We want to offer a bag loading arm to cement, feed and fertiliser mills that still stack trucks by hand. It travels on a rail beside the truck, picks up filled sacks and lays them in the body. The sacks are paper or woven plastic, dusty, 25 to 50 kg, up to 400 mm wide and 600 long. The mills want 600 to 800 bags an hour. The tool flange has to carry 180 kg, with the wrist 3,100 mm out from the arm's upright axis, and the arm has to travel at least 11 m. A bag must stay held if air or power fails.

Only one side of the truck lane is free: a strip 20 m long and 1.4 m wide for the track and everything that rides on it below the arm. The slab takes 8 t for the whole machine if the load is well spread. The mill's own extending conveyor follows the machine and drops the sacks from 2.5 m above the floor. The site has 400 V three-phase and air at 0.6 MPa. It is under a roof, but there is powder everywhere, so build the arm to IP54.

We'd build about 60 a year. It's a middle-priced machine: it has to pay against a loading crew, but it mustn't stop a dispatch line. We're a plant machinery builder, so there is no money for dedicated dies at that number. Our longest mill takes a weldment of 5 m.

The designer's answer:

**What 800 bags an hour and 180 kg mean**

One bag per lift leaves 3,600 / 800 = 4.5 s for pick, swing, lay and return. Two bags per lift leave 9 s. Two 50 kg bags and a gripper of about 75 kg make 175 kg, which the 180 kg rating covers only if the finished gripper stays within 80 kg. It must be weighed before release.

With the tool upright, the worst static case is the arm stretched level. The payload alone puts 180 × 9.81 × 2.89 m = 5.1 kN m on the shoulder. With the links I estimate 9.8 kN m.

**Fitting it into a 1.4 m strip**

| Question | Chosen | Rejected, and why |
|---|---|---|
| Where bags wait | Roller table on the carriage, in line ahead of the arm | Beside the arm: base 752 + table 910 = 1,662 mm, over 1,400 |
| Bags per lift | Two | One: 4.5 s a cycle |
| Grip | Steel fingers under the bag | Suction: woven sacks and powder leak |
| Keeping the tool upright | Motor at the wrist | Levelling rods: more bearings out in the dust |
| Shoulder load | Spring balancer | Bare drive: 9.8 kN m against 7.0 rated |
| Track | Six bays of 2.73 m | Four of 4.1 m: 3.5 mm sag instead of 1.0 |

The conveyor's height sets the carriage's height. A belt rising at 15° takes the bags at 2.34 m and lifts them to rollers at 2.59 m. A portal 790 high puts the arm's base at 3.0 m and its shoulder 1.2 m above the rollers, so it picks from above.

Track length is travel + carriage + two buffers: 12,617 + 3,563 + 200 = 16,380 mm.

**A track that stays straight under a swinging arm**

About 2.3 t moves, bags included. With the arm out sideways, the overturning about the track's middle is 9.8 + 6.5 kN × 0.21 m = 11 kN m. One rail takes half the weight plus this: 11 + 11 / 0.5 m = 33 kN. On a 200 × 250 × 8 box over 2.73 m that gives FL³/48EI = 1.0 mm. Each bay is welded and then milled, so that rails and rack lie against machined shoulders. Seven trestles spread the load over the slab.

**What each axis asks and gets**

| Axis | Needs, estimated | Drive gives, rated / peak |
|---|---|---|
| Travel | 2.3 t × 2 m/s² = 4.6 kN | 8 / 16 kN, 0.8 m/s |
| Waist | 1,460 kg m² at 2 m reach × 2 rad/s² = 2.9 kN m; at full reach 3,490 kg m² takes 7.0, from the peak | 3.1 / 7.8 kN m |
| Shoulder | 6.8 kN m left by the balancer | 7.0 / 17.5 kN m |
| Elbow | 4.1 kN m | 4.9 / 12.25 kN m |
| Wrist pitch | 1.16 kN m, tool on its side | 1.2 / 3.06 kN m |
| Tool turn | 25 kg m² × 13 rad/s² = 0.33 kN m | 0.62 / 1.86 kN m |

The arm axes use bought cycloidal reducers with built-in main bearings. The shoulder has a 7.5 kW motor; travel, waist and elbow have 5.5 kW, pitch and tool 2 kW. The turret is a fork: the shoulder reducer sits in one cheek, and a 120 mm ball bearing in the other carries the arm's far side.

The travel pinion's gearbox stands on a slide with ±4 mm of movement, so the mesh is set with one push screw and then clamped.

**Taking load off the shoulder**

Three nested springs sit in a barrel on a 280 mm crank opposite the lower arm. With the arm level they pull about 11.7 kN at a lever of 273 mm, which is 3.2 kN m. Acetal sleeves keep the long springs straight and apart. The barrel's cap carries no spring load in service.

**Fingers that pass through the table**

Rollers of 76 mm at 150 pitch leave gaps of 74. The 12 mm fingers stand 145 apart. The worst one runs 12.5 off the middle of its gap, which leaves 37 − 6 − 12.5 = 18.5 mm. The two clamps stand 700 apart for 600 mm sacks, and a press plate steadies each bag from above. A 63 mm cylinder closes each jaw with 1,680 N. A check valve on each cylinder traps the air that holds it shut, and every arm motor has a spring-applied brake.

**Stopping a runaway waist**

The waist turns ±180°, so its stop is a sliding dog between two aluminium crush tubes. Peak torque puts 7.8 / 0.263 = 30 kN on a tube. A tube folds at about 43 kN and takes 43 × 0.08 m = 3.4 kJ. A motor still pushing at its peak uses up 30 × 0.08 m = 2.4 kJ of that.

**Making sixty a year**

Sand casting needs only patterns. It asks for 1.1 to 1.5° of draft, about 4 mm of stock on machined faces and rooms that a few cores can form. Die casting would need the dies that we can't pay for.

| Pieces | Material | Process |
|---|---|---|
| Track beams, trestles, portal frame, carriage beams | S355 box | Sawn, welded |
| Rail and rack beds | S355 bar | Welded on, then milled |
| Feet, soles, table sides, troughs, infeed cheeks and bed | S235 | Laser-cut, folded where needed |
| Base, turret, lower arm, elbow housing | Ductile iron | Sand cast, milled |
| Forearm with wrist, tool housing, shoulder cover, motor hood | A356 | Sand cast, milled |
| Spur gears | 16MnCr5 | Turned, hobbed, hardened, ground |
| Pins, journal; tool flange, stop dog | C45; 42CrMo4 | Turned, sawn or milled |
| Balancer springs; their sleeves | Spring steel; acetal | Coiled; turned |
| Gripper frame and plates | 6061 | Sawn, laser-cut |
| Jaws and fingers | Stainless 304 | Laser-cut, bent, welded |

Motors, reducers, rails, rack, rollers, drums, cylinders and valves are bought.

**Cables and air**

A gliding energy chain of 200 mm bend radius runs in a trough hung beside the track, low enough for its bend to stay under the beams. Leads end at two connectors on the base, rise through a hollow waist and follow the arm. The gripper's lead and hose hang in a 1,200 mm loop between two glands. The loop is unwound at tool zero, so it winds one turn either way.

**Building and servicing it**

Level the trestles, bolt on the bays, fit rails and blocks, then the carriage and its drive. Add portal, rollers, infeed drums and belt. The waist is built on the bench and lowered onto two pins and eight studs. Then come lower arm, shoulder drive, balancer, elbow, forearm, wrist and gripper. The waist's grease drains through the skirt with the arm in place.

**Check against the brief**

| Target | Verdict |
|---|---|
| 180 kg at 3,100 mm | Reach met: 210 + 1,310 + 1,580. Load to be tested: by estimate the drives hold it with the tool upright, but the shoulder has almost no rated margin (6.8 of 7.0 kN m), nor has the pitch with the tool on its side. Recalculate both from weighed parts before release |
| 600 to 800 bags an hour | To be tested; 9 s a pair |
| Sacks 400 × 600 | Met: 440 between infeed guides, clamps 700 apart |
| Sacks laid across the truck's body | Missed at the far rows of a bed 1.2 m high, unless the truck stands close or is turned round |
| 11 m travel | Met: 12.6 m |
| 20 × 1.4 m strip | Met: 17.4 × 1.24 m, infeed at its end position |
| 8 t | Weight met: 6 to 7 t estimated. Spread not shown: the worst foot's load, arm out sideways, has to be worked out |
| Conveyor at 2.5 m | Met: belt at 2.34 m |
| Bag held without air or power | Check valves and brakes fitted; to be tested |
| IP54 | To be tested. Feed dust can explode: does the mill class its loading bay as a zone? That would change motors and sensors |
| 400 V, 0.6 MPa | Types match: drives on 560 V DC from 3 × 400 V, jaws rated at 0.6 MPa. Still to be calculated: the 25 A feed for 28.7 kW of motors, and the air used |
| 5 m mill | Met: bay 2.73 m, carriage with infeed 4.6 m |
| Middle price | Not costed; needs a costing against a loading crew |
| Mustn't stop a dispatch line | Not shown: lives of reducers, balancer springs and hose loop at 400 lifts an hour must be found first |

**Trade-offs, and what stays open**

- The lower arm stops 20° below level. Over a truck bed 1.2 m high, the wrist reaches only about 2.25 m out at the bottom layer. Far rows on low beds need the truck close, or turned round. Question to the buyer: may such trucks be turned halfway through loading? If not, the forearm must grow before release, and the balancer, the waist's stop and the drives of waist, shoulder and elbow have to be worked out again.
- Held out level, the loaded tool overloads shoulder and elbow against their rated torque. Laying bags never needs that pose, so the controller must bar it under load; that limit isn't in the model yet.
- Above 80°/s at full reach the crush tube can't take the arm's energy. The stop is there for the day the controller fails, so a separate safety-rated monitor in the cabinet reads the waist motor's encoder. It cuts that motor's torque above 70°/s in every pose, and past both ends of the range. Tripping at 70 instead of 80 keeps 3.4 × (1 − (70 / 80)²) = 0.8 kJ of the tube free for the motor's push. At its peak the motor uses that up in 0.8 / 7.8 = 0.10 rad, or 0.07 s at 80°/s, so its torque has to be gone by then. That must be tested before release. The controller keeps the waist to 65°/s at any reach, clear of the trip, and a 90° swing at 2 rad/s² takes 1.95 s instead of 1.77.
- The shoulder's polyurethane buffers need renewing after an unbraked run at full speed. Whether they can stop it is open: at 88°/s the payload alone brings ½ × 180 × (2.89 × 1.54)² = 1.8 kJ. Their capacity, with the motor pushing, must be settled before release.
- Near the ends of the tool's turn the hose loop rubs on the gripper. Its spiral wrap has to prove itself at the run-in.

The model that follows doesn't have the longer forearm. The waist's monitor sits in the cabinet, which the model leaves out.

design.py (build123d, millimetres) builds the pieces and their assembly, and ends with product, the parts list, where each made piece names the folder of its shop programs. Its other words: bodies: what moves as one, the first standing still; joins: how the copies of a body hold; joints: a tree, each at 0 in the pose drawn; stops: copies that meet at the end of a range; loops: pins that close a linkage; couples: gears, screws, belts and cables; followers: pushed along until they touch; springs: their two ends; cables: drawn only; order: each copy with the way it comes from, and how far; show: about six seconds of the product at work; stands: false if it is held, hung or bolted down; mounted: what a wall, door or bench holds; pushed: stays until it is moved on; yearly: how many are made in a year; spec: the ratings, loads, sizes and flows of such a product; drives: what moves each axis; tools: tool points with their payload. Part 1 of 8:

FILE: design.py
"""Rail-travelling five-axis bag loading arm, 180 kg at 3,100 mm, with twin finger clamp and roller pick table."""
import math
from bisect import bisect
from functools import cache
from itertools import accumulate
from types import SimpleNamespace as Sizes

from build123d import *


# ---------------------------------------------------------------- axes and links
# A link's x runs along it, y along its joint axes toward the motor side, z up.
SHOULDER_X, SHOULDER_Z = 210, 790
LOWER_ARM, FOREARM, FOREARM_RISE, FOREARM_SIDE = 1310, 1580, 25, 40
TOOL_SIDE, TOOL_DROP = 150, 250
WAIST_POSE, SHOULDER_POSE, ELBOW_POSE, TOOL_POSE = 190, 29, 95.5, -13
JAW_POSES = (0, 44)  # one clamp shut, the other open
WAIST_HOME = 200  # where the zero block stands
WAIST_RANGE, SHOULDER_RANGE, ELBOW_RANGE = (-180, 180), (-40, 110), (-5, 135)  # from home, upright, stretched
PITCH_RANGE, TOOL_RANGE = (-120, 120), (-360, 360)

# ---------------------------------------------------------------- shop standards
DRAFT, LEAD_IN, STOCK, PILOT = 1.5, 1, 4, 4  # casting draft, chamfer of seats, machining stock, depth of a centring recess
CLEAR = {3: 3.4, 4: 4.5, 5: 5.5, 6: 6.6, 8: 9, 10: 11, 12: 13.5, 16: 17.5, 20: 22}  # ISO 273
SINK = {6: 11, 8: 15, 10: 18, 12: 20, 16: 26, 20: 33}  # counterbores for ISO 4762
SUNK_HEAD = 13.44  # countersink for ISO 10642 M6
HEAD = {3: (5.5, 2.5), 4: (7, 3), 5: (8.5, 4), 6: (10, 5), 8: (13, 6), 10: (16, 8), 12: (18, 10), 16: (24, 14), 20: (30, 17)}
PITCH = {3: 0.5, 4: 0.7, 5: 0.8, 6: 1, 8: 1.25, 10: 1.5, 12: 1.75, 16: 2, 20: 2.5, 25: 1.5, 32: 1.5}
KEY = {22: (6, 13.8), 35: (10, 20.8)}  # DIN 6885: width, and floor of the hub's keyway from the axis
SHEET, SKIN, THIN, PLATE, SLAB, THICK = 2.66, 4.76, 6.35, 12.7, 19.05, 25.4
WASHER = {10: (20, 10.5, 2), 12: (24, 13, 2.5)}  # ISO 7089, hardened, under the screws that clamp aluminium or stand in slots
ZERO_PIN, ZERO_DEPTH = 8, 12  # each axis has a reamed hole on either side, which a pin or a two-pin gauge lines up at its zero

# ---------------------------------------------------------------- bought drives
MOTOR = Sizes(square=180, flange=18, length=240, pilot=114.3, circle=200, m=12, shaft=35, reach=79, neck=6, tail=35, cap=90, end_m=12)
BIG_MOTOR = Sizes(**{**vars(MOTOR), "length": 280})
WRIST_MOTOR = Sizes(square=130, flange=12, length=215, pilot=110, circle=145, m=8, shaft=22, reach=58, neck=5, tail=30, cap=65, end_m=8)
TOOL_MOTOR = Sizes(**{**vars(WRIST_MOTOR), "length": 285, "tail": 45, "cap": 126})
TOOL_BOX, TOOL_PLUGS = (76, 104, 70, 215), [(180, 180, 44), (188, 112, 40)]  # its connector box: width, reach, from, to; its plugs: reach, distance from the flange, diameter
MOTOR_BACK_CIRCLE = 130
# Cycloidal reducers, measured from the output face: the case's flange lies from f0 to f1.
WAIST_RV = Sizes(flange=440, spigot=380, hub=345, length=130, f0=45, f1=77, circle=412, n=16, m=12, out_circle=300, out_n=8, out_m=20, through=True, bore=130, ratio=35.6)
SHOULDER_RV = Sizes(flange=395, spigot=353, hub=315, length=160, f0=95, f1=130, circle=374, n=24, m=12, out_circle=250, out_n=12, out_m=16, through=True, bore=60, ratio=203)
ELBOW_RV = Sizes(flange=325, spigot=280, hub=232, length=130, f0=30, f1=55, circle=303, n=24, m=12, out_circle=176, out_n=12, out_m=16, through=True, bore=60, ratio=192.75)
PITCH_RV = Sizes(flange=221, spigot=182, hub=160, length=80, f0=25, f1=45, circle=204, n=12, m=8, out_circle=128, out_n=12, out_m=10, through=False, bore=40, ratio=102.17)
TOOL_RV = Sizes(flange=208, spigot=170, hub=150, length=80, f0=45, f1=65, circle=190, n=12, m=8, out_circle=120, out_n=8, out_m=10, through=False, bore=40, ratio=81)
TOOL_ADAPTER, OUTPUT_THREAD, PITCH_LID, INPUT_SEAL = 35, 18, 10, (52, 7)  # a lid with a shaft seal shuts the pitch reducer off from the belt; the seal is drawn with its preload
GEARBOX = Sizes(square=140, pilot=130, nose=25, circle=165, m=10, rise=205, cube=150, length=150, reach=92, shoulder=55, ratio=16)  # its bevel stage lays the motor flat
SPLINE = Sizes(tip=39.6, root=35.6, teeth=18)  # DIN 5480 W 40 x 2 x 30 x 18, fitted without play

# ---------------------------------------------------------------- base
SKIRT = [(16, 376, 296), (70, 354, 284), (125, 330, 272), (170, 300, 260), (198, 264, 244), (216, 226, 222)]  # height, half width, corner radius
SKIRT_WALL, SKIRT_POCKET, NECK_D, NECK_TOP = 16, (327, 170), 466, 290  # each corner has a pocket over its foot: its middle and its radius
SKIRT_SEAL, SKIRT_SEAL_AT, SKIRT_SEAL_BUTT = (300, 30, 22), 352, 2  # foam strips, squeezed by 6, shut the slots between the feet
FOOT_IN, FOOT_OUT, FOOT_H, FOOT_R, FOOT_SPOT = 134, 364, 32, (60, 10), 48
FOOT_BOLTS = [(sx * x, sy * y) for x, y in ((316, 246), (246, 316)) for sx in (-1, 1) for sy in (-1, 1)]
FOOT_STUD, FOOT_STUD_IN = 130, 30
FOOT_PINS, FOOT_PIN, FOOT_PIN_SHANK = [(-310, 310), (310, -310)], (20, 22), (12, 18)  # DIN 6321, one round and one flattened
WAIST_FACE = 302
WAIST_LEDGE = WAIST_FACE - WAIST_RV.f1
LEDGE_UNDER, NECK_BORE = 180, WAIST_RV.flange + 2
NECK_PLUGS, ZERO_FLAT, ZERO_Z, ZERO_PAD = (270, 305), 234, 249, 116
ZERO_BLOCK, ZERO_SCREWS, ZERO_DOWELS, ZERO_HOLE = (112, 50, 25), [(x, y) for x in (-42, 42) for y in (-13, 13)], [(-22, 0), (22, 0)], (0, 18)
# The waist's stop: a screw head under the turret pushes a dog along a rod between two lugs of the base, and is stopped 1.5 degrees past either end
DOG, DOG_UNDER, DOG_BACK, DOG_TRAVEL, DOG_ROD_D, DOG_HOLE, DOG_R, DOG_Z = (40, 50, 66), 24, 27, 42, 32, 32.5, 263, 251
CRUSH_TUBE = (38, 2.5, 115)  # outside, wall, length: holds the drive's peak of 30 kN, folds at about 43 kN, takes 3.4 kJ over 80 mm, and is then renewed
STOP_LUG, STOP_WALL, STOP_TOP, STOP_FLOOR, STOP_CORNER = (30, 25), 22, 276, 225, 8  # a lug's thickness and reach past the rod
EAR_R, EAR_SPOT, STRIKER_TURN, STRIKER_PAD, STRIKER_SPOT = 258, 84, 42, (68, 50), 116  # the striker stands under the near cheek
PAN_D, PAN_T, PAN_CIRCLE, PAN_DRAIN, TUBE_END = 392, 15, 362, (120, 0), 150  # shuts the waist reducer's grease in from below
DRAIN_AT, DRAIN_TILT, DRAIN_HOSE, DRAIN_DROP, DRAIN_NIPPLE, UNION_H = (338, 0, 110), 25, 12, 16, 32, 12  # a hose leads from the pan to a plugged union in the skirt
LAP_R, LAP_Z = 97, 45  # radius and height of the cables' slack lap inside the base
PORT_Y, PORT_Z, PORT_W, PORT_H, PORT_WINDOW = 384, 100, 280, 150, (220, 100)  # connector plate at the back
PORT_SCREWS = [(x, y) for x in (-125, 125) for y in (-55, 0, 55)]
SOCKETS, SOCKET_CUT, SOCKET_SCREWS, SOCKET_H = [(-40, 24), (-40, -24)], (112, 35), (130, 32), 75  # size 24B bulkhead housings for power and signals
AIR_INLET, EARTH_AT, GASKET, GASKET_GAP = (55, -36), (92, -36), 1.5, 1.25  # the gasket is squeezed by a sixth
BOARD_AT, BOARD, BOARD_HOLES, STANDOFF = (68, 10), (80, 64, 1.6), (72, 56), 8
CELLS, CELL_PEGS, CELL_PEG_D = [(-16, 11), (-16, -11)], [(2.75, 6), (49.2, -6)], 2.64  # two AA holders and their pegs

# ---------------------------------------------------------------- turret
DISC_D, DISC_TOP, DISC_RIM, DISC_UNDER = 496, 420, 330, WAIST_FACE - PILOT
CHEEK_R, CHEEK_EDGE, CHEEK_DOME = 209, 30, 70  # the near cheek's edge is rounded by CHEEK_DOME about the axis, and runs out to CHEEK_EDGE below
PEAK_TOP, PEAK_FOOT, PEAK_R, PEAK_HOLE = (36, 240), (128, 130), 14, (80, 185)  # on the far cheek, from the shoulder's axis
TURRET_SIDE = [(SHOULDER_X, SHOULDER_Z, CHEEK_R), (38, 350, 38), (175, 385, 75), (300, 505, 80)]
NEAR_FACE, NEAR_IN, FAR_IN, FAR_FACE = 200, 15, -185, -226
WEB_TOP, HORN_TOP, TURRET_WALL, HUB_CLEAR = 575, 670, 18, 215
HORN_ROOMS = [[(40, 530, 18), (100, 540, 14), (36, 618, 14)], [(290, 540, 12), (342, 530, 18), (364, 598, 8)]]
CABLE_WINDOW = [(235, 520, 24), (290, 505, 24)]
FORK_HOLES = [(x, z) for x in (30, 190) for z in (372, 416)]
GEAR_ROOM_D, GEAR_ROOM_TOP, GROOVE = 258, 392, (360, 462)
PINION_ROOM_D, PINION_FLOOR, PINION_WALL, ZERO_R = 78, 312, 14, 150  # the pinion runs in a cup that opens only toward the gear
WAIST_MOTOR_SEAT, CABLE_TUBE_D, CABLE_TUBE_BORE, TUBE_FIT, TUBE_SHOULDER, TUBE_TOP = 415, 70, 62, 69.94, 394, 421
SEAL_LEAD_IN, TUBE_LIP = (2, 7.5), 64  # 15 degrees, to DIN 3760; bore of the lip that the tube is pressed against
WAIST_MODULE, WAIST_TEETH, WAIST_PINION_TEETH, BACKLASH = 2.5, 96, 24, 0.08  # all spur gears have their flanks ground to grade 6
WAIST_MOTOR_TURN, MOTOR_SEAT_R, TUBE_MOUTH, FILL_PLUGS = 14 * 360 / WAIST_TEETH, 30, 90, [(-70, 70), (-35, 105)]
TUBE_LEADS = [(r * math.cos(math.radians(turn)), r * math.sin(math.radians(turn)), d) for r, turn, d in
              ((21.5, 170, 14), (24, 130, 8), (21.5, 10, 14), (24, 50, 8), (21.5, 90, 14), (7, 90, 8), (14, 270, 28))]  # the leads of waist, shoulder and elbow and the arm harness in the tube
WAIST_MOTOR_X = -WAIST_MODULE * (WAIST_TEETH + WAIST_PINION_TEETH) / 2
WAIST_GEAR_Z, WAIST_GEAR_W, WAIST_GEAR_CIRCLE, SLEEVE_BORE, TUBE_SEAL = 337, 31, 112, 80, (90, 10)
COVER_H, COVER_WALL, COVER_GAP, COVER_PAD, COVER_STOCK = 45, 6, 1.5, (264, 240), 2
LID_D, LID_RIM, LID_H, LID_CIRCLE, LID_COLLAR, LID_RELIEF = 361, 10, 33, 334, 134, (SHOULDER_RV.hub + 4, 3)  # under the cover it shuts the reducer and centres the motor
BEARING = Sizes(bore=120, outside=180, width=28, seat=179.97)  # 6024 in an N7 seat
STOP, STOP_X, STOP_YS = (63, 40), 352, (-45, -125)  # two buffers meet the arm 2 degrees past its forward end
BACK_STOP_TURN, BACK_STOP_R, LUG, LUG_TOP = 222, 237, (40, 140), 272  # and two more meet a lug on its hub 2 degrees past the other end
NAME_PLATE, NAME_PLATE_AT = (110, 66), (74, 125)  # across the front of the near cheek, and up along it
DISC_HOLES, WEB_HOLE_TURNS, DISC_HOLE_CIRCLE, CHEEK_HOLE_CIRCLE, TURRET_HOLE_D, FIXTURE_D = (124, 151, 178, 265), (-5, -27, -49), 410, 300, 8, 10  # for the fixture

# ---------------------------------------------------------------- lower arm
HUB_R, HUB_FAR, HUB_WALLS, JOURNAL_SEAT = 200, -175, (-36, -140), -168
ARM_ROWS = [(90, -166, -4, -150, 150, 6, 0), (170, -167, -6, -118, 122, 6, 0), (250, -172, -12, -94, 104, 6, 0), (400, -184, -26, -78, 110, 6, 0),
            (700, -211, -68, -52, 123, 6, 0), (890, -226, -96, -34, 130, 6, 0), (1000, -228, -102, -26, 132, 6, 0)]
ARM_WALL, ARM_WINDOWS = 12, [(425, 14, 60), (715, 24, 48)]  # along, up, across
RING_R, RING_NEAR, RING_FAR, ELBOW_FACE = 165, -100, -235, -85  # the ring takes the flange of the smallest reducer that holds the load
ELBOW_OUT_Y, CASE_R = ELBOW_FACE + FOREARM_SIDE, 130
ELBOW_MODULE, ELBOW_TEETH, IDLER_TEETH, GEAR_LINE = 3, 28, 61, 164  # 13 m/s at most, in an oil bath that they share with the reducer
GEAR_STEP = ELBOW_MODULE * (ELBOW_TEETH + IDLER_TEETH) / 2
IDLER_AT, ELBOW_MOTOR_AT = [(LOWER_ARM + k * GEAR_STEP * math.cos(math.radians(GEAR_LINE)), k * GEAR_STEP * math.sin(math.radians(GEAR_LINE))) for k in (1, 2)]
GEAR_CASE = [(LOWER_ARM, 0, CASE_R), (1000, 125, 58), (968, 0, 32)]
GEAR_ROOM = [(LOWER_ARM, 0, 105), (*IDLER_AT, 99), (*ELBOW_MOTOR_AT, 68), (*IDLER_AT, 99)]
ELBOW_MOTOR_SEAT, GEAR_FLOOR, GEAR_W, GEAR_L = -130, -160, 33, 75  # the floor keeps the motor's threads out of the oil
GEAR_COVER_SCREWS = [(LOWER_ARM + 117 * math.cos(math.radians(a)), 117 * math.sin(math.radians(a))) for a in (-112.5, -67.5, -22.5, 22.5, 67.5)] + [(1245, 133), (1125, 149), (1013, 165), (960, 72), (1078, -35), (1195, -85)]
GEAR_COVER_DOWELS, GEAR_COVER_PLUGS = [(1075, 155), (1130, -62)], [(LOWER_ARM + 30, 85), (LOWER_ARM + 70, 0), (LOWER_ARM, -92)]  # fill, level and drain, with the arm level
IDLER_BEARING = Sizes(bore=25, outside=52, width=15, seat=51.975)  # 6205 in an N6 seat
HOOD_R, HOOD_EDGE, HOOD_WALL, HOOD_RIM, HOOD_TOP = 109, 28, 6, 46, 256  # a can about the elbow motor, from its seat
HOOD, HOOD_STEP = [(70, 128, 14), (-64, 128, 14), (-90, 72, 14), (-70, 10, 14), (70, 10, 14)], [(-30, 92, 20), (-90, 92, 20), (-76, 20, 20)]  # the block over the plugs, and the lower step beside it
HOOD_BLOCK_TOP, HOOD_STEP_TOP = 244, 170
HOOD_GLAND_Y, HOOD_GLAND_Z, LEAD_GLAND_Z, HOOD_NOTCH = 104, 211, 159, (ELBOW_RV.flange + 10, 128)
SADDLES, SADDLE = [(-50, 100), (40, 100)], (16, 22, 10)  # the harness is tied to them inside the hood
HARNESS_D, GLAND_HOLE, LEAD_GLAND_HOLE, LEAD_GLAND_LEADS = 28, 40, 32, [(0, 4.5, 14), (0, -7.5, 8)]  # the glands are split, and their holes pass the leads' plugs
WRIST_LEADS = [(r * math.cos(math.radians(turn)), r * math.sin(math.radians(turn)), d) for r, turn, d in
               ((9, 278, 10), (10.5, 225, 7), (9, 82, 10), (10.5, 135, 7), (10, 180, 8), (8, 0, 12))]  # side by side in the harness: the leads of pitch and tool, the valves' lead and the air hose
ELBOW_PLUGS = [(106, 170, 30), (104, 143, 20)]  # height over the axis, distance from the flange and diameter of the angled power and encoder plugs under the hood
ELBOW_STOP_SPAN, ELBOW_STOP_R, ELBOW_STOP_H, ELBOW_STOP_FOOT = (135, 180), (125, 141, 163), 57, 23  # a block on the reducer's flange: the degrees of its screws; inside, inside at its foot, outside
STOP_PAD, STOP_PAD_SPIGOT, STOP_PAD_AT, STOP_PAD_TURN = (22, 30), (8, 8), (137, 44), 34  # an aluminium slug: it holds the drive's peak of 89 kN, takes 1.2 kJ as it is upset by a third, and is then renewed
STOP_DOWEL, ELBOW_ZERO_TURN = (12, 36), 255
ELBOW_RIBS, ELBOW_RIB_R = [(101, 117), (328, 344)], 148  # on the elbow housing; they meet the block's pads 2 degrees past each end of the range
GUARD_T, GUARD_GAP, GUARD_POCKET, GUARD_TURNS = 15.88, 26, (20, 12.5), (120, 195, 300)  # a ring over the reducer's screws, open by this angle to either side of the block
POSTS, POST_D, POST_H, POST_SPOT, HOLDER_H = [(310, -95, 109), (720, -140, 127)], 20, 82, 30, 30
CHEEK_POST, SPACER_H = (SHOULDER_X, -205, SHOULDER_Z + PEAK_TOP[1] + PEAK_R - STOCK), 30

# ---------------------------------------------------------------- balancer
CRANK, CRANK_TURN, CRANK_T, CRANK_IN, CRANK_CIRCLE, CRANK_PILOT, CRANK_HOLE = 280, 8, 51, -249, 90, 50, 200
ANCHOR, ANCHOR_SEAT, ANCHOR_PAD, ANCHOR_D, ANCHOR_PILOT, ANCHOR_PIN, ANCHOR_THREAD = (86, 345), -238, 84, 76, (56, 20), 40, 58
BARREL_Y, BARREL_D, BARREL_WALL, BARREL_TOP, BARREL_VENTS = -405, 159, 4, 588, (430, 530, 630)
HEAD_UNDER, SPRING_SEAT, CAP_T, CAP_SPIGOT, CAP_PLAY = -147, -137, 3, 12, 0.75  # the cap comes off to change the springs
HEAD_BOSS_D, INNER_SEAT = 80, -107  # the inner spring stands on a step in the head's middle
EYE_RECESS, EYE_SEAT = (68, 56), -123  # mouth and floor of the recess under that step; off the robot the eye seats in it and cages the springs, 2 short of the cap
TRUNNION_RING, TRUNNION_SEAT, TRUNNION_FILLET = (190, 80), 103, 2.5  # ring and trunnion are one piece
TRUNNION_BEARING = Sizes(bore=49, outside=84, width=48, seat=83.96, lip=76, shoulder=60)  # in a P7 seat, between a lip and a retainer
RETAINER_D, RETAINER_CIRCLE, TRUNNION_CIRCLE = 116, 101, 28
ROD_D, ROD_L, EYE_D, EYE_W, EYE_L = 25, 670, 72, 36, 56
# The springs are of chrome-silicon wire, wound right and left in turn, ground, shot-peened and preset. A stroke of 276, to the lowest layer, swings their stress by less than 400 MPa.
SPRINGS = [(147, 15, 17.5, 960), (109, 11, 24, 995), (79, 7.5, 32.5, 1025)]  # outside, wire, active coils, free length
SLEEVES, SLEEVE_L, SLEEVE_FLANGE = [(115, 111, 133), (85, 81, 103), (61, 33, 77)], (290, 260, 240), 3  # outside, bore and flange of the greased sleeve inside each spring, which stands on that flange; their ends stay free with the springs solid

# ---------------------------------------------------------------- elbow housing, forearm and wrist
ELBOW_D, ELBOW_NEAR, ELBOW_WALL, ELBOW_FLOOR, CAP_D, CAP_BORE = 246, 108, 13, -57, 150, 130
ELBOW_NOSE, ELBOW_EDGE, ELBOW_NECK = 224, 34, 84  # the drum narrows toward the cap; half the neck's width where it leaves the drum
ELBOW_GLAND_TURN, GLAND_PAD, ELBOW_RELIEF, ELBOW_HOLE_CIRCLE = 130, 52, (130, 8), 90
COLLAR_X, COLLAR_D, COLLAR_T, COLLAR_CIRCLE, COLLAR_N, COLLAR_BORE = 172, 196, 22, 175, 16, 122
COLLAR_SINK, COLLAR_WASHER, DRILL_SLOPE = (17.5, 8.5), (17, 8.4, 0.6), math.tan(math.radians(31))  # spherical washers DIN 6319 C lie in the cones that the drill leaves
TUBE_D, TUBE_WALL, TUBE_ROOT = 156, 10, 6  # flange, tube and wrist are one casting; the radius where the tube meets the flange
WRIST_ROWS = [(-504, -76, 76, -76, 76, 2, 0), (-486, -79.5, 79, -79.5, 79.5, 2, 0), (-445, -92, 74, -91, 91, 2.3, 0), (-400, -110, 52, -94, 94, 2.8, 0),
              (-345, -124, 2, -88, 88, 3.5, 0), (-275, -126, -30, -76, 76, 4, 0)]
WRIST_WALL, WRIST_R, WRIST_NEAR, WRIST_FAR, PITCH_FACE = 11, 112, -25, -130, 20
PULLEY_TEETH, BELT_PITCH, BELT_W, BELT_SPAN, PITCH_MOTOR_SEAT = (26, 40, 22), 8, 30, 286.7, -50  # HTD 840-8M; motor, reducer, tension roller
PULLEY_D = [n * BELT_PITCH / math.pi - 1.4 for n in PULLEY_TEETH]
TENSION_AT, TENSION_THROW, TENSION_SEAT, TENSION_POST = (-155, 27.5), 8, -35, (24, 38)  # the eccentric takes up 3 mm of belt
BELT_CASE, WRIST_BOSS = [(0, 0, 82), (-BELT_SPAN, 0, 82)], [(WRIST_R + 1, -22), (WRIST_R - 11, -54), (WRIST_R - 34, -70)]  # the boss about the reducer: radius, and depth from its seat
BELT_ROOM = [(0, 0, 61), (*TENSION_AT, 37.5), (-BELT_SPAN, 0, 61)]  # it widens where the roller lifts the belt
BELT_COVER_SCREWS = [(71, 0), *[(-k * BELT_SPAN / 2, s * 71) for k in range(3) for s in (1, -1)]]
WRIST_GLAND, WEB_HOLES = (-420, -24, -96), [(x, z) for x in (-180, -130) for z in (-32, 32)]
UPRIGHT_R, UPRIGHT_T, TOOL_RING_D, TOOL_RING_H, TOOL_FLANGE_T = 86, 36, 214, 34, 20
TOOL_FLANGE_D, ISO_CIRCLE, ISO_PILOT, ISO_RECESS, ISO_DEPTH = 190, 160, 100, 8, 19.5  # ISO 9409-1-160-6-M10
TOOL_FACE = TOOL_FLANGE_T - TOOL_DROP
TOOL_LEDGE = TOOL_FACE + TOOL_RV.f1
UPRIGHT_OUTLINE = [(0, 0, UPRIGHT_R), *[(s * 94, TOOL_LEDGE - 23, 10) for s in (-1, 1)]]

# ---------------------------------------------------------------- gripper
ADAPTER, ADAPTER_T, ADAPTER_BORE, DECK_T = (430, 260), 15.88, 90, 9.53
FRAME_L, FRAME_W, BEAM_T, BEAM_H, TIE_H, TIE_SCREWS = 1110, 260, 25, 80, 60, (15, 45)
CLAMP_X, POST_X, CLAMP_PLATE = 350, 150, (250, 260)
CLAMP_POST, JAW_Z, JAW_SHAFT, JAW_JOURNAL, JAW_BUSH = (40, 30), -310, 20, 16, 20
POST_SLOT = (CLAMP_POST[0] + 0.4, 3)  # each post is let into its beam
JAW_Y = (FRAME_W + CLAMP_POST[1]) / 2 - POST_SLOT[1]
JAW_ARM_X, JAW_ARM_T, JAW_LEVER, JAW_SWING = 80, 7.94, 75, 55
COMB_Y, COMB_Z, COMB_L, COMB_BAR = 118, (-65, -170), 465, 25
FINGERS, FINGER_D, FINGER_TOP, FINGER_DOWN, FINGER_R, FINGER_BEND, FINGER_IN = [145 * (k - 1.5) for k in range(4)], 12, -50, 144, 24, 90, 145
FINGER_HOLE = 25.4 * 31 / 64
CYLINDER_AT, CYLINDER_D, CYLINDER_BORE, CYLINDER_ROD, CYLINDER_STROKE = (JAW_ARM_X, 68, -45), 67, 63, 20, 70
PRESS_BODY, PRESS_FACE, PRESS_STROKE, PRESS_PLATE, PRESS_SCREWS = (80, 90, 275), -325, 125, (300, 100), (56, 56)
VALVE_X, VALVE, VALVE_YS, VALVE_W = 160, (70, 150, 50), (-39, -13, 13, 39), 24
PRESSURE_SWITCH_AT, DUMP_VALVE_AT = (22, 63, 16), (22, -63, 16)  # on the valve block
SWITCH, JAW_SWITCHES, PRESS_SWITCHES, SWITCH_SLOT = (6, 6, 28), (-74, -136), (-102, -172), -22  # each cylinder has a magnetic switch for either end of its working stroke
JAW_PORTS, CHECK_VALVE = (-50, -165), (20, 22)
INPUT_BOX, INPUT_BOX_SCREWS, INPUT_PORTS = (30, 120, 26), [(0, -52), (0, 52)], (-14, 0, 14)
BEAM_PLATE, BEAM_PLATE_SCREWS = (60, 56), (36, 24)

# ---------------------------------------------------------------- hose loop from the tool housing to the gripper
LOOP_GLAND = Sizes(m=32, flats=36, thread=8, height=22)  # EN 62444, M32 x 1.5
LOOP_LINES = [(0, y, d) for y, (_, _, d) in zip((-6.5, 4.5), WRIST_LEADS[4:])]  # the valves' lead and the air hose in a gland's insert
LOOP_PLATE_AT, LOOP_PLATE_SCREWS, LOOP_EAR_R, LOOP_LUG_R = (73, -28), [(-40, -10), (-40, -40)], 25, 10  # on the upright's flank
LOOP_BRACKET_AT, LOOP_BRACKET_TURN, LOOP_BRACKET_SCREWS = (230, -145), 45, [(-13, 50), (13, 50)]  # on the adapter plate
LOOP_FOOT, LOOP_HEIGHT, LOOP_TILT, LOOP_PORTS = 60, 43, 10, (8, 24)  # the bracket's foot, its gland's height and rise; the lines' ports along the valve block

# ---------------------------------------------------------------- track, carriage, portal and table
TRACK_START, TRACK_BAY, TRACK_BAYS, TRACK_X, TRACK_BEAM = -3500, 2730, 6, 280, (200, 250, 8)  # each bay is a weldment of its own, milled after welding and bolted to two trestles
TRACK_L = TRACK_BAY * TRACK_BAYS
BAYS = [TRACK_START + (k + 0.5) * TRACK_BAY for k in range(TRACK_BAYS)]
COLUMN, COLUMN_H, COLUMN_FOOT, ANCHOR_HOLES, JACK_HOLES = (150, 150, 6), 1410, (1000, 400), (900, 300), (900, 180)
TRESTLES = [TRACK_START + k * TRACK_BAY for k in range(TRACK_BAYS + 1)]
SOLE, HEAD_PAD, HEAD_PAD_T, SOLE_SCREWS = (850, 140), (290, 280), 15.88, (240, 220)
BED_STOCK, BED_H, BED_LIP = 25, 22, 7.5  # a bar under each rail and the rack: its height before and after milling, and the width of its datum shoulder
RAIL_X, RAIL, RAIL_SCREW_PITCH, BLOCK_H, BLOCK_HOLES, BLOCK_THREAD = 250, (45, 38), 105, 60, (100, 80), 22  # size 45 profile rail guide, ISO 12090
RACK_X, RACK, RACK_SPAN, RACK_HOLE = 350, 40, (TRACK_START + TRACK_BAY, TRACK_START + TRACK_L - 20), 5  # its holes lie behind its middle
RACK_MODULE, PINION_D, RAIL_STRIP = 4, 96, (26, 0.5)  # 24 teeth; a strip covers each rail's counterbores flush
FELT_PINION, FELT_Y, FELT_DROP = (68, 36), 165, 18  # a cartridge greases the rack through it
TROUGH, TROUGHS, TROUGH_WINDOW, TROUGH_WINDOW_AT, GLIDE_BAR = (TRACK_BAY / 2, 200, 120), 10, (220, 120), 130, (40, 40, 3)  # for the energy chain
TROUGH_X, TROUGH_Z, CHAIN_R, HANGER_W, HANGER_YS = 535, 1120, 200, 55, (-330, 330)  # it hangs so low that the chain's bend stays under the beams
TOW_ARM, TOW_PLATE = (60, 60, 4), (190, 70)
CHAIN_BRACKET, CHAIN_BRACKET_AT, CHAIN_BANDS, CHAIN_BRACKET_SINK = (190, 60, 40), 290, (-75, 75), 10  # the chain glides over the sunk screws
CHAIN_LEADS = [(-43, 24), (-17, 24), (6, 18), (27, 20), (45, 12)]  # place and diameter of the two power bundles, the wrist's power, the signals and the air hose
PITCH_LINE = RACK_X + RACK / 2 - RACK_MODULE
DRIVE_X, FELT_X = PITCH_LINE + PINION_D / 2, PITCH_LINE + FELT_PINION[0] / 2
# The gearbox stands on a slide. A push screw sets it to 0.1 of backlash at the rack's tightest place, and four screws then clamp it
DRIVE_PLATE, DRIVE_WINDOW, DRIVE_SEAT, DRIVE_Y = (310, 380), (150, 146), 17, -250
SLIDE, SLIDE_SCREWS, SLIDE_TRAVEL, PUSH_LUG, PUSH_UP = (160, 240), (110, 200), 8, (60, 44), 28
DECK, END_PLATE, BUFFER, TRACK_EARTH = (420, TRACK_BAY - 4), (760, 480), (80, 100), (0, -150)
DECK_SHEET, BELTING = 1.9, 2  # one length of belting lies over the bays' deck sheets
LONG_BEAM, LONG_BEAM_YS, BLOCK_YS, BLOCK_PAD, BLOCK_PAD_T = (60, 120, 6), (-3050, 400), (-2250, -570, 330), (140, 120), 17
CROSS_BEAM, CROSS_L, CROSS_YS = (100, 100, 6), 1200, (-2850, -1000, -450)
REAR_BEAM = (100, 120, 8)  # level with the long beams, so that the portal's opening stays free
REAR_Y, CARRIAGE_Y = LONG_BEAM_YS[1] + REAR_BEAM[0] / 2, (LONG_BEAM_YS[0], LONG_BEAM_YS[1] + REAR_BEAM[0] + PLATE)
PORTAL_TOP, PORTAL_T, PORTAL_H, PORTAL_W, SLANT, PORTAL_HOLE = (850, 1000), 36, 790, 1150, 21, 150
PORTAL_STOCK = 38.1  # the top is faced after welding
LEG, HEADER, PORTAL_RAIL, LEG_FOOT, LEG_BOLTS = (90, 100, 8), (160, 100, 8), (60, 100, 6), (130, 210), 160
LEG_X, LEG_Y = (PORTAL_W - LEG[0]) / 2, (PORTAL_TOP[1] - LEG[1]) / 2
SLANT_DROP = (PORTAL_W - PORTAL_TOP[0]) / 2 / math.tan(math.radians(SLANT))
KNEE_DROP = SLANT_DROP + LEG[0] / 2 * math.tan(math.radians(SLANT / 2))
SLANT_L = KNEE_DROP / math.cos(math.radians(SLANT))
LEG_L = PORTAL_H - PORTAL_T - KNEE_DROP - SLAB
HEADER_L = PORTAL_TOP[0] - 2 * LEG[0] / math.cos(math.radians(SLANT)) + HEADER[0] * math.tan(math.radians(SLANT))
SIDE_PLATE_H, STOP_BUTTON_AT, HEADER_HOLES = 410, (-350, 130), (0, 130)
PORTAL_LEADS = [(0, 58, 14), (20, 58, 8), (-18, 57, 10), (-44, 47, 5), (-52, 39, 5), (34, 53, 6), (-33, 55, 6), (46, 44, 10)]  # x, y and diameter of the cables through the top
ROLLERS, ROLLER_PITCH, ROLLER_D, ROLLER_L, TABLE_Y, TABLE_IN, TABLE_L = 14, 150, 76, 714, -1940, 385, 2100
GIRDER_H, TABLE_FLANGE, ROLLER_UP, TOOTH_W, TOOTH_H, SLOT_FLOOR = 215, 70, 157, 80, 202, 100
TABLE_BOLTS, TABLE_BOLT_OUT = (-900, -450, 0, 450, 900), 42
ROLLER_XS = [(k - (ROLLERS - 1) / 2) * ROLLER_PITCH for k in range(ROLLERS)]
SPROCKET_D, CHAIN_X, CHAIN_H, CHAIN_GUIDE = 52, 371, 11, 12  # 08B chain
TABLE_MOTOR_AT, TABLE_MOTOR_CIRCLE, TAKE_UP, TAKE_UP_Y = (225, 100), 115, 40, 87  # the motor slides down, and takes up 77 mm of chain
SNUB_IDLERS = [(TABLE_MOTOR_AT[0] + s * 88, 170) for s in (-1, 1)]  # they lay the chain 145 degrees round the motor's sprocket
GIRDER_SLOT, GIRDER_SLOT_UP = (30, 11), 45
SENSOR_RAIL, SENSOR_RAIL_XS, SENSOR_RAIL_UP, SENSOR_RAIL_SCREWS = (550, 20), (-525, 375), 60, (-150, 150)
PHOTOCELL_XS, PHOTOCELL_TILT, PHOTOCELL_UP, HOLDER_SCREW = (-2 * ROLLER_PITCH, 3 * ROLLER_PITCH), 20, 55, 28  # as far apart as the combs; each looks up through a roller gap from the side, clear of spilt powder
CAP_LEG, CAP_IN = 70, 42
SIDE_COVER, SIDE_COVER_AT, SIDE_COVER_SCREWS = (180, 80), (-100, 55), [(-20, 0), (20, 0)]
COMB_SHIFT = 20  # the combs stand this far out on their clamps, so that each finger runs in a roller gap, 18 clear of the rollers at the least
DRUM_D, DRUM_WALL, DRUM_AXLE, DRUM_FLATS, DRUM_WASHER = 113, 3, 30, 22, (70, 13, 6)
END_DRUM_AT, END_DRUM_L, END_BRACKET_R = (-720, 2485), 750, 45
INFEED_AT, INFEED_SLOPE, INFEED_W, INFEED_T, INFEED_DRUM_L = (-3090, 2510), 15, 500, 3, 520  # the head drum's y and z; the belt rises to it
INFEED_L, INFEED_TAKE_UP, TAKE_UP_LUG, TAIL_OUT = 900, 25, 50, 42  # the plant's conveyor drops the bags on its tail
INFEED_CHEEK_T, INFEED_CHEEK_R, INFEED_BED, INFEED_BED_GAP = 7.94, 55, 45, 65
INFEED_OUT = RAIL_X + LONG_BEAM[0] / 2
INFEED_IN = INFEED_OUT - INFEED_CHEEK_T
BAG_GUIDE, BAG_GUIDE_AT, BAG_GUIDE_LIP, GUIDE_POSTS, GUIDE_POST_W = (740, 170), (150, 68, 220), 24, (360, 630), 30  # along the belt, over its drums' axes, and from its middle
INFEED_STAND, INFEED_TIE_AT = [(-2900, 1990), (-2900, 2170), (-2985, 2210), (-2985, 2290), (-3200, 2480), (-3380, 2430), (-3390, 2390), (-3045, 2110), (-3045, 1990)], (-2965, 2260)  # y, z

HEAD_TOP = SLAB + COLUMN_H + COLUMN[1]
BEAM_Z = HEAD_TOP + HEAD_PAD_T + SLAB
TRACK_TOP = BEAM_Z + TRACK_BEAM[1] + BED_H
PAD_Z = TRACK_TOP + BLOCK_H + BLOCK_PAD_T
CROSS_Z = PAD_Z + LONG_BEAM[1]
TROUGH_START, TOW_Z = TRACK_START + TRACK_L - TROUGHS * TROUGH[0], TROUGH_Z + SHEET + CHAIN_BRACKET[2] + 2 * CHAIN_R
TABLE_Z = CROSS_Z + CROSS_BEAM[1]
PORTAL_Z = TABLE_Z + THICK
BASE_Z = PORTAL_Z + PORTAL_H
TRAVEL = (TRACK_START + BUFFER[1] - CARRIAGE_Y[0], TRACK_START + TRACK_L - BUFFER[1] - CARRIAGE_Y[1])

# ---------------------------------------------------------------- features
X, Y, Z = Vector(1, 0, 0), Vector(0, 1, 0), Vector(0, 0, 1)
UP, DOWN = (Align.CENTER, Align.CENTER, Align.MIN), (Align.CENTER, Align.CENTER, Align.MAX)
HERE, FLIP = Location(), Rot(180, 0, 0)
TAPER, LEAST_TAPER = math.tan(math.radians(DRAFT)), math.tan(math.radians(1.1))


def seat(point, out):
    """A place on a face: its z points out of the metal."""
    return Plane(point, x_dir=Y if abs(out.X) > 0.9 else X, z_dir=out).location


def ring(place, count, across, start=0.5):
    """Places on a bolt circle; start counts in pitches."""
    return [place * Rot(0, 0, 360 * (k + start) / count) * Pos(across / 2, 0) for k in range(count)]


def spots(place, points):
    return [place * Pos(*p) for p in points]


def corners(w, h):
    return [(sx * w / 2, sy * h / 2) for sx, sy in ((1, 1), (-1, 1), (-1, -1), (1, -1))]


def bore(places, d, depth, over=0):
    """Holes from each place into the metal; over clears what stands above it."""
    with Locations(*[p * Pos(0, 0, over) for p in (places if isinstance(places, list) else [places])]):
        Cylinder(d / 2, depth + over, align=DOWN, mode=Mode.SUBTRACT)


def fit(place, d, depth):
    """A seat with its lead-in."""
    add(place * turned([(0, 0), (d / 2 + LEAD_IN, 0), (d / 2, -LEAD_IN), (d / 2, -depth), (0, -depth)]), mode=Mode.SUBTRACT)


def easy(d):
    """The milled seat for a pilot of size d, which slides in at either limit of both."""
    return d + (0.2 if d > 300 else 0.1)


def pocket(place, w, h, over, r=11):
    """A milled seat with round corners: all that stands above the place is cleared."""
    add(place * prism(rounded_rect(w, h, r), 0, over), mode=Mode.SUBTRACT)


def keyway(shaft, z0, z1):
    add(block(0, KEY[shaft][1], -KEY[shaft][0] / 2, KEY[shaft][0] / 2, z0, z1), mode=Mode.SUBTRACT)


def key(shaft, z0, z1):
    add(block(0, KEY[shaft][1] - 0.3, -KEY[shaft][0] / 2 + 0.01, KEY[shaft][0] / 2 - 0.01, z0, z1))


def block(x0, x1, y0, y1, z0, z1):
    return Solid.make_box(x1 - x0, y1 - y0, z1 - z0, Plane((x0, y0, z0)))


def pointed(d, length):
    """A cylinder on a drill's point, whose tip is the origin."""
    return turned([(0, 0), (d / 2, d / 2 * DRILL_SLOPE), (d / 2, d / 2 * DRILL_SLOPE + length), (0, d / 2 * DRILL_SLOPE + length)])


def drum(d, z0, z1):
    return Solid.make_cylinder(d / 2, z1 - z0, Plane((0, 0, z0)))


def outline(points):
    return Face(Wire.make_polygon([(*p, 0) for p in points]))


def prism(face, z0, z1):
    return Solid.extrude(Pos(0, 0, z0) * face, (0, 0, z1 - z0))


def sideways(face, y0, y1):
    """An outline in x and z, drawn out along y."""
    return Plane.XZ * prism(face, -y1, -y0)

def broken(profile, size=LEAD_IN):
    """A turned profile (r, z) with its outer square corners chamfered."""
    turn = math.copysign(1, sum(a[0] * b[1] - a[1] * b[0] for a, b in zip(profile, profile[1:] + profile[:1])))
    out = []
    for a, b, c in zip(profile[-1:] + profile, profile, profile[1:] + profile[:1]):
        u, v = Vector(b) - Vector(a), Vector(c) - Vector(b)
        if b[0] > 0 and u.normalized().cross(v.normalized()).Z * turn > 0.99:
            out += [tuple(Vector(b) - u.normalized() * size)[:2], tuple(Vector(b) + v.normalized() * size)[:2]]
        else:
            out.append(b)
    return out


def turned(profile):
    return Solid.revolve(Plane.XZ * outline(profile), 360, Axis.Z)


def band_normal(a, b):
    """Which way, in degrees, a band faces between two circles (x, y, r)."""
    return math.degrees(math.atan2(b[1] - a[1], b[0] - a[0]) - math.acos((a[2] - b[2]) / math.dist(a[:2], b[:2])))


def wrap(circles, less=0):
    """The outline of a band laid round circles (x, y, r), listed anticlockwise; one with a negative r presses on it from outside."""
    circles = [(x, y, r - less) for x, y, r in circles]
    pairs = list(zip(circles, circles[1:] + circles[:1]))
    out = [math.radians(band_normal(a, b)) for a, b in pairs]
    on = lambda c, t: (c[0] + c[2] * math.cos(t), c[1] + c[2] * math.sin(t), 0)
    edges = []
    for (a, b), before, t in zip(pairs, out[-1:] + out, out):
        edges += [Edge.make_three_point_arc(on(a, before), on(a, before + ((t - before) % math.tau - math.tau * (a[2] < 0)) / 2), on(a, t)), Edge.make_line(on(a, t), on(b, t))]
    return Face(Wire(edges))


def rounded_rect(w, h, r):
    return wrap([(x, y, r) for x, y in corners(w - 2 * r, h - 2 * r)])


def rounded(x0, x1, y0, y1, r):
    """The circles in the corners of a rectangle."""
    return [(x1 - r, y1 - r, r), (x0 + r, y1 - r, r), (x0 + r, y0 + r, r), (x1 - r, y0 + r, r)]


def drafted(circles, z0, z1, edge=0, less=0):
    """A cast body that narrows from its outline at z0 toward z1, where its edge is rounded."""
    solid = Solid.extrude_taper(Pos(0, 0, z0) * wrap(circles, less), (0, 0, z1 - z0), DRAFT) if z1 > z0 else drafted(circles, -z0, -z1, 0, less).mirror(Plane.XY)
    return solid.fillet(edge, solid.edges().group_by(Axis.Z)[-1 if z1 > z0 else 0]) if edge else solid


def ridged(face, y0, y1, edge, cone=None):
    """A cast hub between y0 and y1 with round edges, whose sides lean in from the parting z = 0."""
    solid, box = sideways(face, y0, y1), face.bounding_box()
    reach = max(box.max.Y, -box.min.Y) + 10
    solid = solid.fillet(edge, solid.edges().filter_by(lambda e: e.bounding_box().size.Y < 1e-3))
    solid = solid & cone if cone else solid
    lean = reach * LEAST_TAPER
    return (solid & Plane.YZ * prism(outline([(y1, 0), (y1 - lean, reach), (y0 + lean, reach), (y0, 0), (y0 + lean, -reach), (y1 - lean, -reach)]), box.min.X - 10, box.max.X + 10)).solid()


def section(x, y0, y1, z0, z1, n, mid):
    """The outline across X at x, widest at mid. n: 2 an ellipse, 6 nearly square. Both halves lean in by the draft."""
    y, half, edges = (y0 + y1) / 2, (y1 - y0) / 2, []
    for high in (z1 - mid, z0 - mid):
        lean = TAPER * abs(high) * (n > 2.05)
        turns = [k * math.pi / 400 for k in range(401)]
        rise = [abs(math.sin(t)) ** (2 / n) if 0 < k < 400 else 0 for k, t in enumerate(turns)]
        fine = [Vector(x, y + (half - lean * r) * math.copysign(abs(math.cos(t)) ** (2 / n), math.cos(t)), mid + high * r) for t, r in zip(turns, rise)]
        run = [0, *accumulate((b - a).length for a, b in zip(fine, fine[1:]))]
        steps = [(bisect(run, s := run[-1] * k / 16) - 1, s) for k in range(1, 16)]
        points = [fine[0], *(fine[i] + (fine[i + 1] - fine[i]) * ((s - run[i]) / (run[i + 1] - run[i])) for i, s in steps), fine[-1]]
        ways = [Vector(0, -lean, way * high).normalized() * (run[-1] / 16) for way in (1, -1)]
        edges.append(Edge.make_spline(points, ways, parameters=list(range(17)), scale=False))
    return Wire(edges)


def body(rows, wall=0, count=16):
    """A smooth solid along X through rows (x, y0, y1, z0, z1, n, mid); with wall, the room inside it."""
    rows = [(x, y0 + wall, y1 - wall, z0 + wall, z1 - wall, n, mid) for x, y0, y1, z0, z1, n, mid in rows]
    steps = [b[0] - a[0] for a, b in zip(rows, rows[1:])]
    rates = [[(v - u) / h for u, v in zip(a, b)] for a, b, h in zip(rows, rows[1:], steps)]
    slopes = [rates[0], *([2 * p * q / (p + q) if p * q > 0 else 0 for p, q in zip(a, b)] for a, b in zip(rates, rates[1:])), rates[-1]]
    sections = []
    for i in range(count):
        x = rows[0][0] + i * sum(steps) / (count - 1)
        k = min(bisect([r[0] for r in rows], x) - 1, len(steps) - 1)
        t, h = (x - rows[k][0]) / steps[k], steps[k]
        sections.append(section(*[(1 + 2 * t) * (1 - t) ** 2 * a + t * (1 - t) ** 2 * h * p + t * t * (3 - 2 * t) * b + t * t * (t - 1) * h * q
                                  for a, b, p, q in zip(rows[k], rows[k + 1], slopes[k], slopes[k + 1])]))
    return Solid.make_loft(sections)


def teeth(module, count):
    """A spur gear's outline, 20 degrees, with a tooth on +x."""
    pitch, angle = module * count / 2, math.radians(20)
    base, tip, root = pitch * math.cos(angle), pitch + module, pitch - 1.25 * module
    half = lambda r: (math.pi * module - 2 * BACKLASH) / 4 / pitch + math.tan(angle) - angle - math.tan(a := math.acos(min(base / r, 1))) + a
    radii = [root + (tip - root) * k / 6 for k in range(7)]
    on = lambda r, t: Vector(r * math.cos(t), r * math.sin(t))
    edges, step = [], math.tau / count
    for k in range(count):
        up, down = [on(r, k * step - half(r)) for r in radii], [on(r, k * step + half(r)) for r in radii[::-1]]
        edges += [Edge.make_spline(up), Edge.make_three_point_arc(up[-1], on(tip, k * step), down[0]), Edge.make_spline(down),
                  Edge.make_three_point_arc(down[-1], on(root, (k + 0.5) * step), on(root, (k + 1) * step - half(root)))]
    return Face(Wire(edges))


def box_bar(size, length, start=0, end=0):
    """Box section along x, with its ends mitred across its width."""
    w, h, wall = size
    tube = Plane.YZ * prism(Face(rounded_rect(w, h, 1.5 * wall).outer_wire(), [rounded_rect(w - 2 * wall, h - 2 * wall, wall / 2).outer_wire()]), -w, length + w)
    a, b = w * math.tan(math.radians(start)), w * math.tan(math.radians(end))
    return tube & prism(outline([(-a, -w), (length - b, -w), (length + b, w), (a, w)]), -h, h)


def flange(length, t, height):
    """A bend of radius 1.5 t and the flange beyond it, rising along z from a sheet's edge; its outer face is y = 0."""
    r = 2.5 * t
    bend = (Pos(0, r, r) * Rot(0, 90, 0) * (drum(2 * r, -length / 2, length / 2) - drum(3 * t, -length, length))) & block(-length, length, 0, r, 0, r)
    return bend.solid().fuse(block(-length / 2, length / 2, 0, t, r, height))


# ---------------------------------------------------------------- base
FOOT = [rounded(FOOT_IN, FOOT_OUT, FOOT_IN, FOOT_OUT, FOOT_R[k > 0])[k] for k in range(4)]
HOME = Rot(0, 0, WAIST_HOME - 180)
PORT, ZERO_SEAT = seat((0, PORT_Y, PORT_Z), Y), HOME * seat((-ZERO_FLAT, 0, ZERO_Z), -X)  # on this, y points down
DOG_PLACE = Rot(0, 0, WAIST_HOME + STRIKER_TURN + 90) * Pos(0, DOG_R, DOG_Z)  # x along the rod, y outward
LUG_FACE, DOG_WALL = DOG[0] / 2 + DOG_TRAVEL + CRUSH_TUBE[2], -DOG_BACK - 0.5
DOG_ROD_L, DOG_BAY = 2 * (LUG_FACE + STOP_LUG[0]), (2 * LUG_FACE, 80)
DOG_BAY_AT = DOG_PLACE * Pos(0, DOG_WALL + DOG_BAY[1] / 2, STOP_FLOOR - DOG_Z)
LUG_HOLES = [DOG_PLACE * seat((s * (DOG_ROD_L / 2 + 2), 0, 0), X * s) for s in (1, -1)]
DOG_SCREW_XS = [s * (LUG_FACE + STOP_LUG[0] / 2) for s in (1, -1)]
DOG_SCREWS = [DOG_PLACE * Pos(x, 0, STOP_TOP - DOG_Z) for x in DOG_SCREW_XS]
DRAIN_PLACE = Pos(*DRAIN_AT) * Rot(0, 90 - DRAIN_TILT, 0)
NECK_PLUG_PLACES = [Rot(0, 0, turn) * seat((NECK_D / 2 + 2, 0, WAIST_LEDGE + 14), X) for turn in NECK_PLUGS]


def skirt(rows):
    return Solid.make_loft([(Pos(0, 0, z) * rounded_rect(2 * w, 2 * w, r)).outer_wire() for z, w, r in rows])


def corner_pockets(z, wall=0):
    """The pockets in the skirt's four corners, from z up; with wall, as they stand in the room inside."""
    at, r = SKIRT_POCKET
    cone = Solid.make_cone(*[r + wall + (h - FOOT_H) * TAPER for h in (z, NECK_TOP)], NECK_TOP - z, Plane((at, at, z)))
    return [Rot(0, 0, 90 * k) * cone for k in range(4)]


@cache
def base_skin():
    under = SKIRT[0][0]
    foot, top, back = FOOT_H - DOG_Z, STOP_TOP - DOG_Z, DOG_WALL - STOP_WALL
    lugs = [(LUG_FACE - STOCK, DOG_ROD_L / 2), (-DOG_ROD_L / 2, STOCK - LUG_FACE)]
    with BuildPart() as skin:
        add(skirt(SKIRT))
        add(corner_pockets(under), mode=Mode.SUBTRACT)
        add([DOG_PLACE * drafted(rounded(x0, x1, back, STOP_LUG[1], 5), foot, top, less=(foot - top) * TAPER) for x0, x1 in lugs])
        add(DOG_PLACE * drafted(rounded(-LUG_FACE - 10, LUG_FACE + 10, back + 1, DOG_WALL + STOCK, 5), foot, top, less=(foot - top) * TAPER))
        add(turned([(0, LEDGE_UNDER), (NECK_D / 2 + 3, LEDGE_UNDER), (NECK_D / 2, NECK_TOP + STOCK), (0, NECK_TOP + STOCK)]))
        with PolarLocations(0, 4):
            add(drafted(FOOT, under, FOOT_H + STOCK, 6).fuse(drafted(FOOT, under, -STOCK)))
        add(HOME * drafted([(x - ZERO_FLAT + 8, y, 4) for x, y in corners(20, ZERO_PAD - 8)], SKIRT[-2][0], ZERO_Z + ZERO_BLOCK[1] / 2 + 2))
        add(drafted([(x, y + PORT_Y + STOCK + 2 - 75, 12) for x, y in corners(PORT_W + 4, 126)], under, PORT_Z + PORT_H / 2 + 8, 8))
    return skin.part


@cache
def base_room():
    under, neck, ledge = SKIRT[0][0], NECK_BORE / 2 - STOCK, WAIST_RV.spigot / 2 - STOCK
    with BuildPart() as room:
        add(skirt([(-STOCK - 30, 364, 282), *[(z, w - SKIRT_WALL, r - SKIRT_WALL) for z, w, r in SKIRT[1:3]], (LEDGE_UNDER, 266, 236)]))
        add(corner_pockets(-50, SKIRT_WALL), mode=Mode.SUBTRACT)
        add([block(-PORT_W / 2 + 8, PORT_W / 2 - 8, 200, PORT_Y - 18, under + 14, PORT_Z + PORT_H / 2 - 10), PORT * prism(rounded_rect(*PORT_WINDOW, 11), -25, 30)])
        add(turned([(0, 100), (ledge, 100), (ledge, WAIST_LEDGE + STOCK), (neck, WAIST_LEDGE + STOCK), (neck, NECK_TOP + 40), (0, NECK_TOP + 40)]))
    return room.part


def make_base():
    with BuildPart() as base:
        add(base_skin())
        add(base_room(), mode=Mode.SUBTRACT)
        add([block(-500, 500, -500, 500, -20, 0), drum(600, NECK_TOP, NECK_TOP + 20)], mode=Mode.SUBTRACT)
        fit(Pos(0, 0, NECK_TOP), NECK_BORE, NECK_TOP - WAIST_LEDGE)
        fit(Pos(0, 0, WAIST_LEDGE), easy(WAIST_RV.spigot), WAIST_LEDGE - LEDGE_UNDER + 1)
        bore(ring(Pos(0, 0, WAIST_LEDGE), WAIST_RV.n, WAIST_RV.circle), WAIST_RV.m, WAIST_LEDGE - LEDGE_UNDER)
        bore(spots(Pos(0, 0, FOOT_H), FOOT_BOLTS), FOOT_SPOT, 0, over=STOCK)
        bore(spots(Pos(0, 0, FOOT_H), FOOT_BOLTS), CLEAR[20], FOOT_H)
        pocket(PORT, PORT_W + 60, PORT_H + 40, 20)
        bore(spots(PORT, PORT_SCREWS), 6, 14)
        add(HOME * block(-ZERO_FLAT - 10, -ZERO_FLAT, -70, 70, ZERO_Z - ZERO_BLOCK[1] / 2, NECK_TOP), mode=Mode.SUBTRACT)
        bore(spots(ZERO_SEAT, ZERO_SCREWS), 10, 19)
        bore(spots(ZERO_SEAT, ZERO_DOWELS), 10, 15)
        bore(NECK_PLUG_PLACES, 10, 16)
        for at in FOOT_PINS:
            fit(Pos(*at) * FLIP, FOOT_PIN[0], FOOT_PIN[1] + 3)
        bore(DRAIN_PLACE, 16, SKIRT_WALL + 4)
        pocket(DOG_BAY_AT, *DOG_BAY, STOP_TOP - STOP_FLOOR, STOP_CORNER)
        bore(LUG_HOLES, DOG_HOLE, STOP_LUG[0] + 2)
        bore(DOG_SCREWS, CLEAR[10], STOP_TOP - DOG_Z)
        bore(DOG_SCREWS, 10, 68)
    return base.part


ZERO_FACE = Pos(0, 0, ZERO_BLOCK[2])


def make_zero_block():
    """The waist is mastered against this block, which takes no load."""
    with BuildPart() as zero:
        Box(*ZERO_BLOCK, align=UP)
        bore(spots(ZERO_FACE, ZERO_SCREWS), SINK[10], 10.5)
        bore(spots(ZERO_FACE, ZERO_SCREWS), CLEAR[10], ZERO_BLOCK[2])
        bore(spots(ZERO_FACE, ZERO_DOWELS), 10, ZERO_BLOCK[2])
        bore(ZERO_FACE * Pos(*ZERO_HOLE), ZERO_PIN, ZERO_BLOCK[2])
    return zero.part


def make_stop_dog():
    """Slides on its rod, the x axis; the wall behind it keeps it from turning."""
    with BuildPart() as dog:
        add(block(-DOG[0] / 2, DOG[0] / 2, -DOG_BACK, DOG[1] - DOG_BACK, -DOG_UNDER, DOG[2] - DOG_UNDER))
        bore(seat((DOG[0] / 2, 0, 0), X), DOG_HOLE, DOG[0])
    return dog.part


DOG_ROD_HOLES = [Pos(x, 0, DOG_ROD_D / 2) for x in DOG_SCREW_XS]


def make_dog_rod():
    with BuildPart() as rod:
        with BuildSketch(Plane.YZ):
            Circle(DOG_ROD_D / 2)
        extrude(amount=DOG_ROD_L / 2, both=True)
        bore(DOG_ROD_HOLES, CLEAR[10], DOG_ROD_D)
    return rod.part


def make_crush_tube():
    outside, wall, length = CRUSH_TUBE
    with BuildPart() as tube:
        with BuildSketch():
            Circle(outside / 2)
            Circle(outside / 2 - wall, mode=Mode.SUBTRACT)
        extrude(amount=length)
    return tube.part
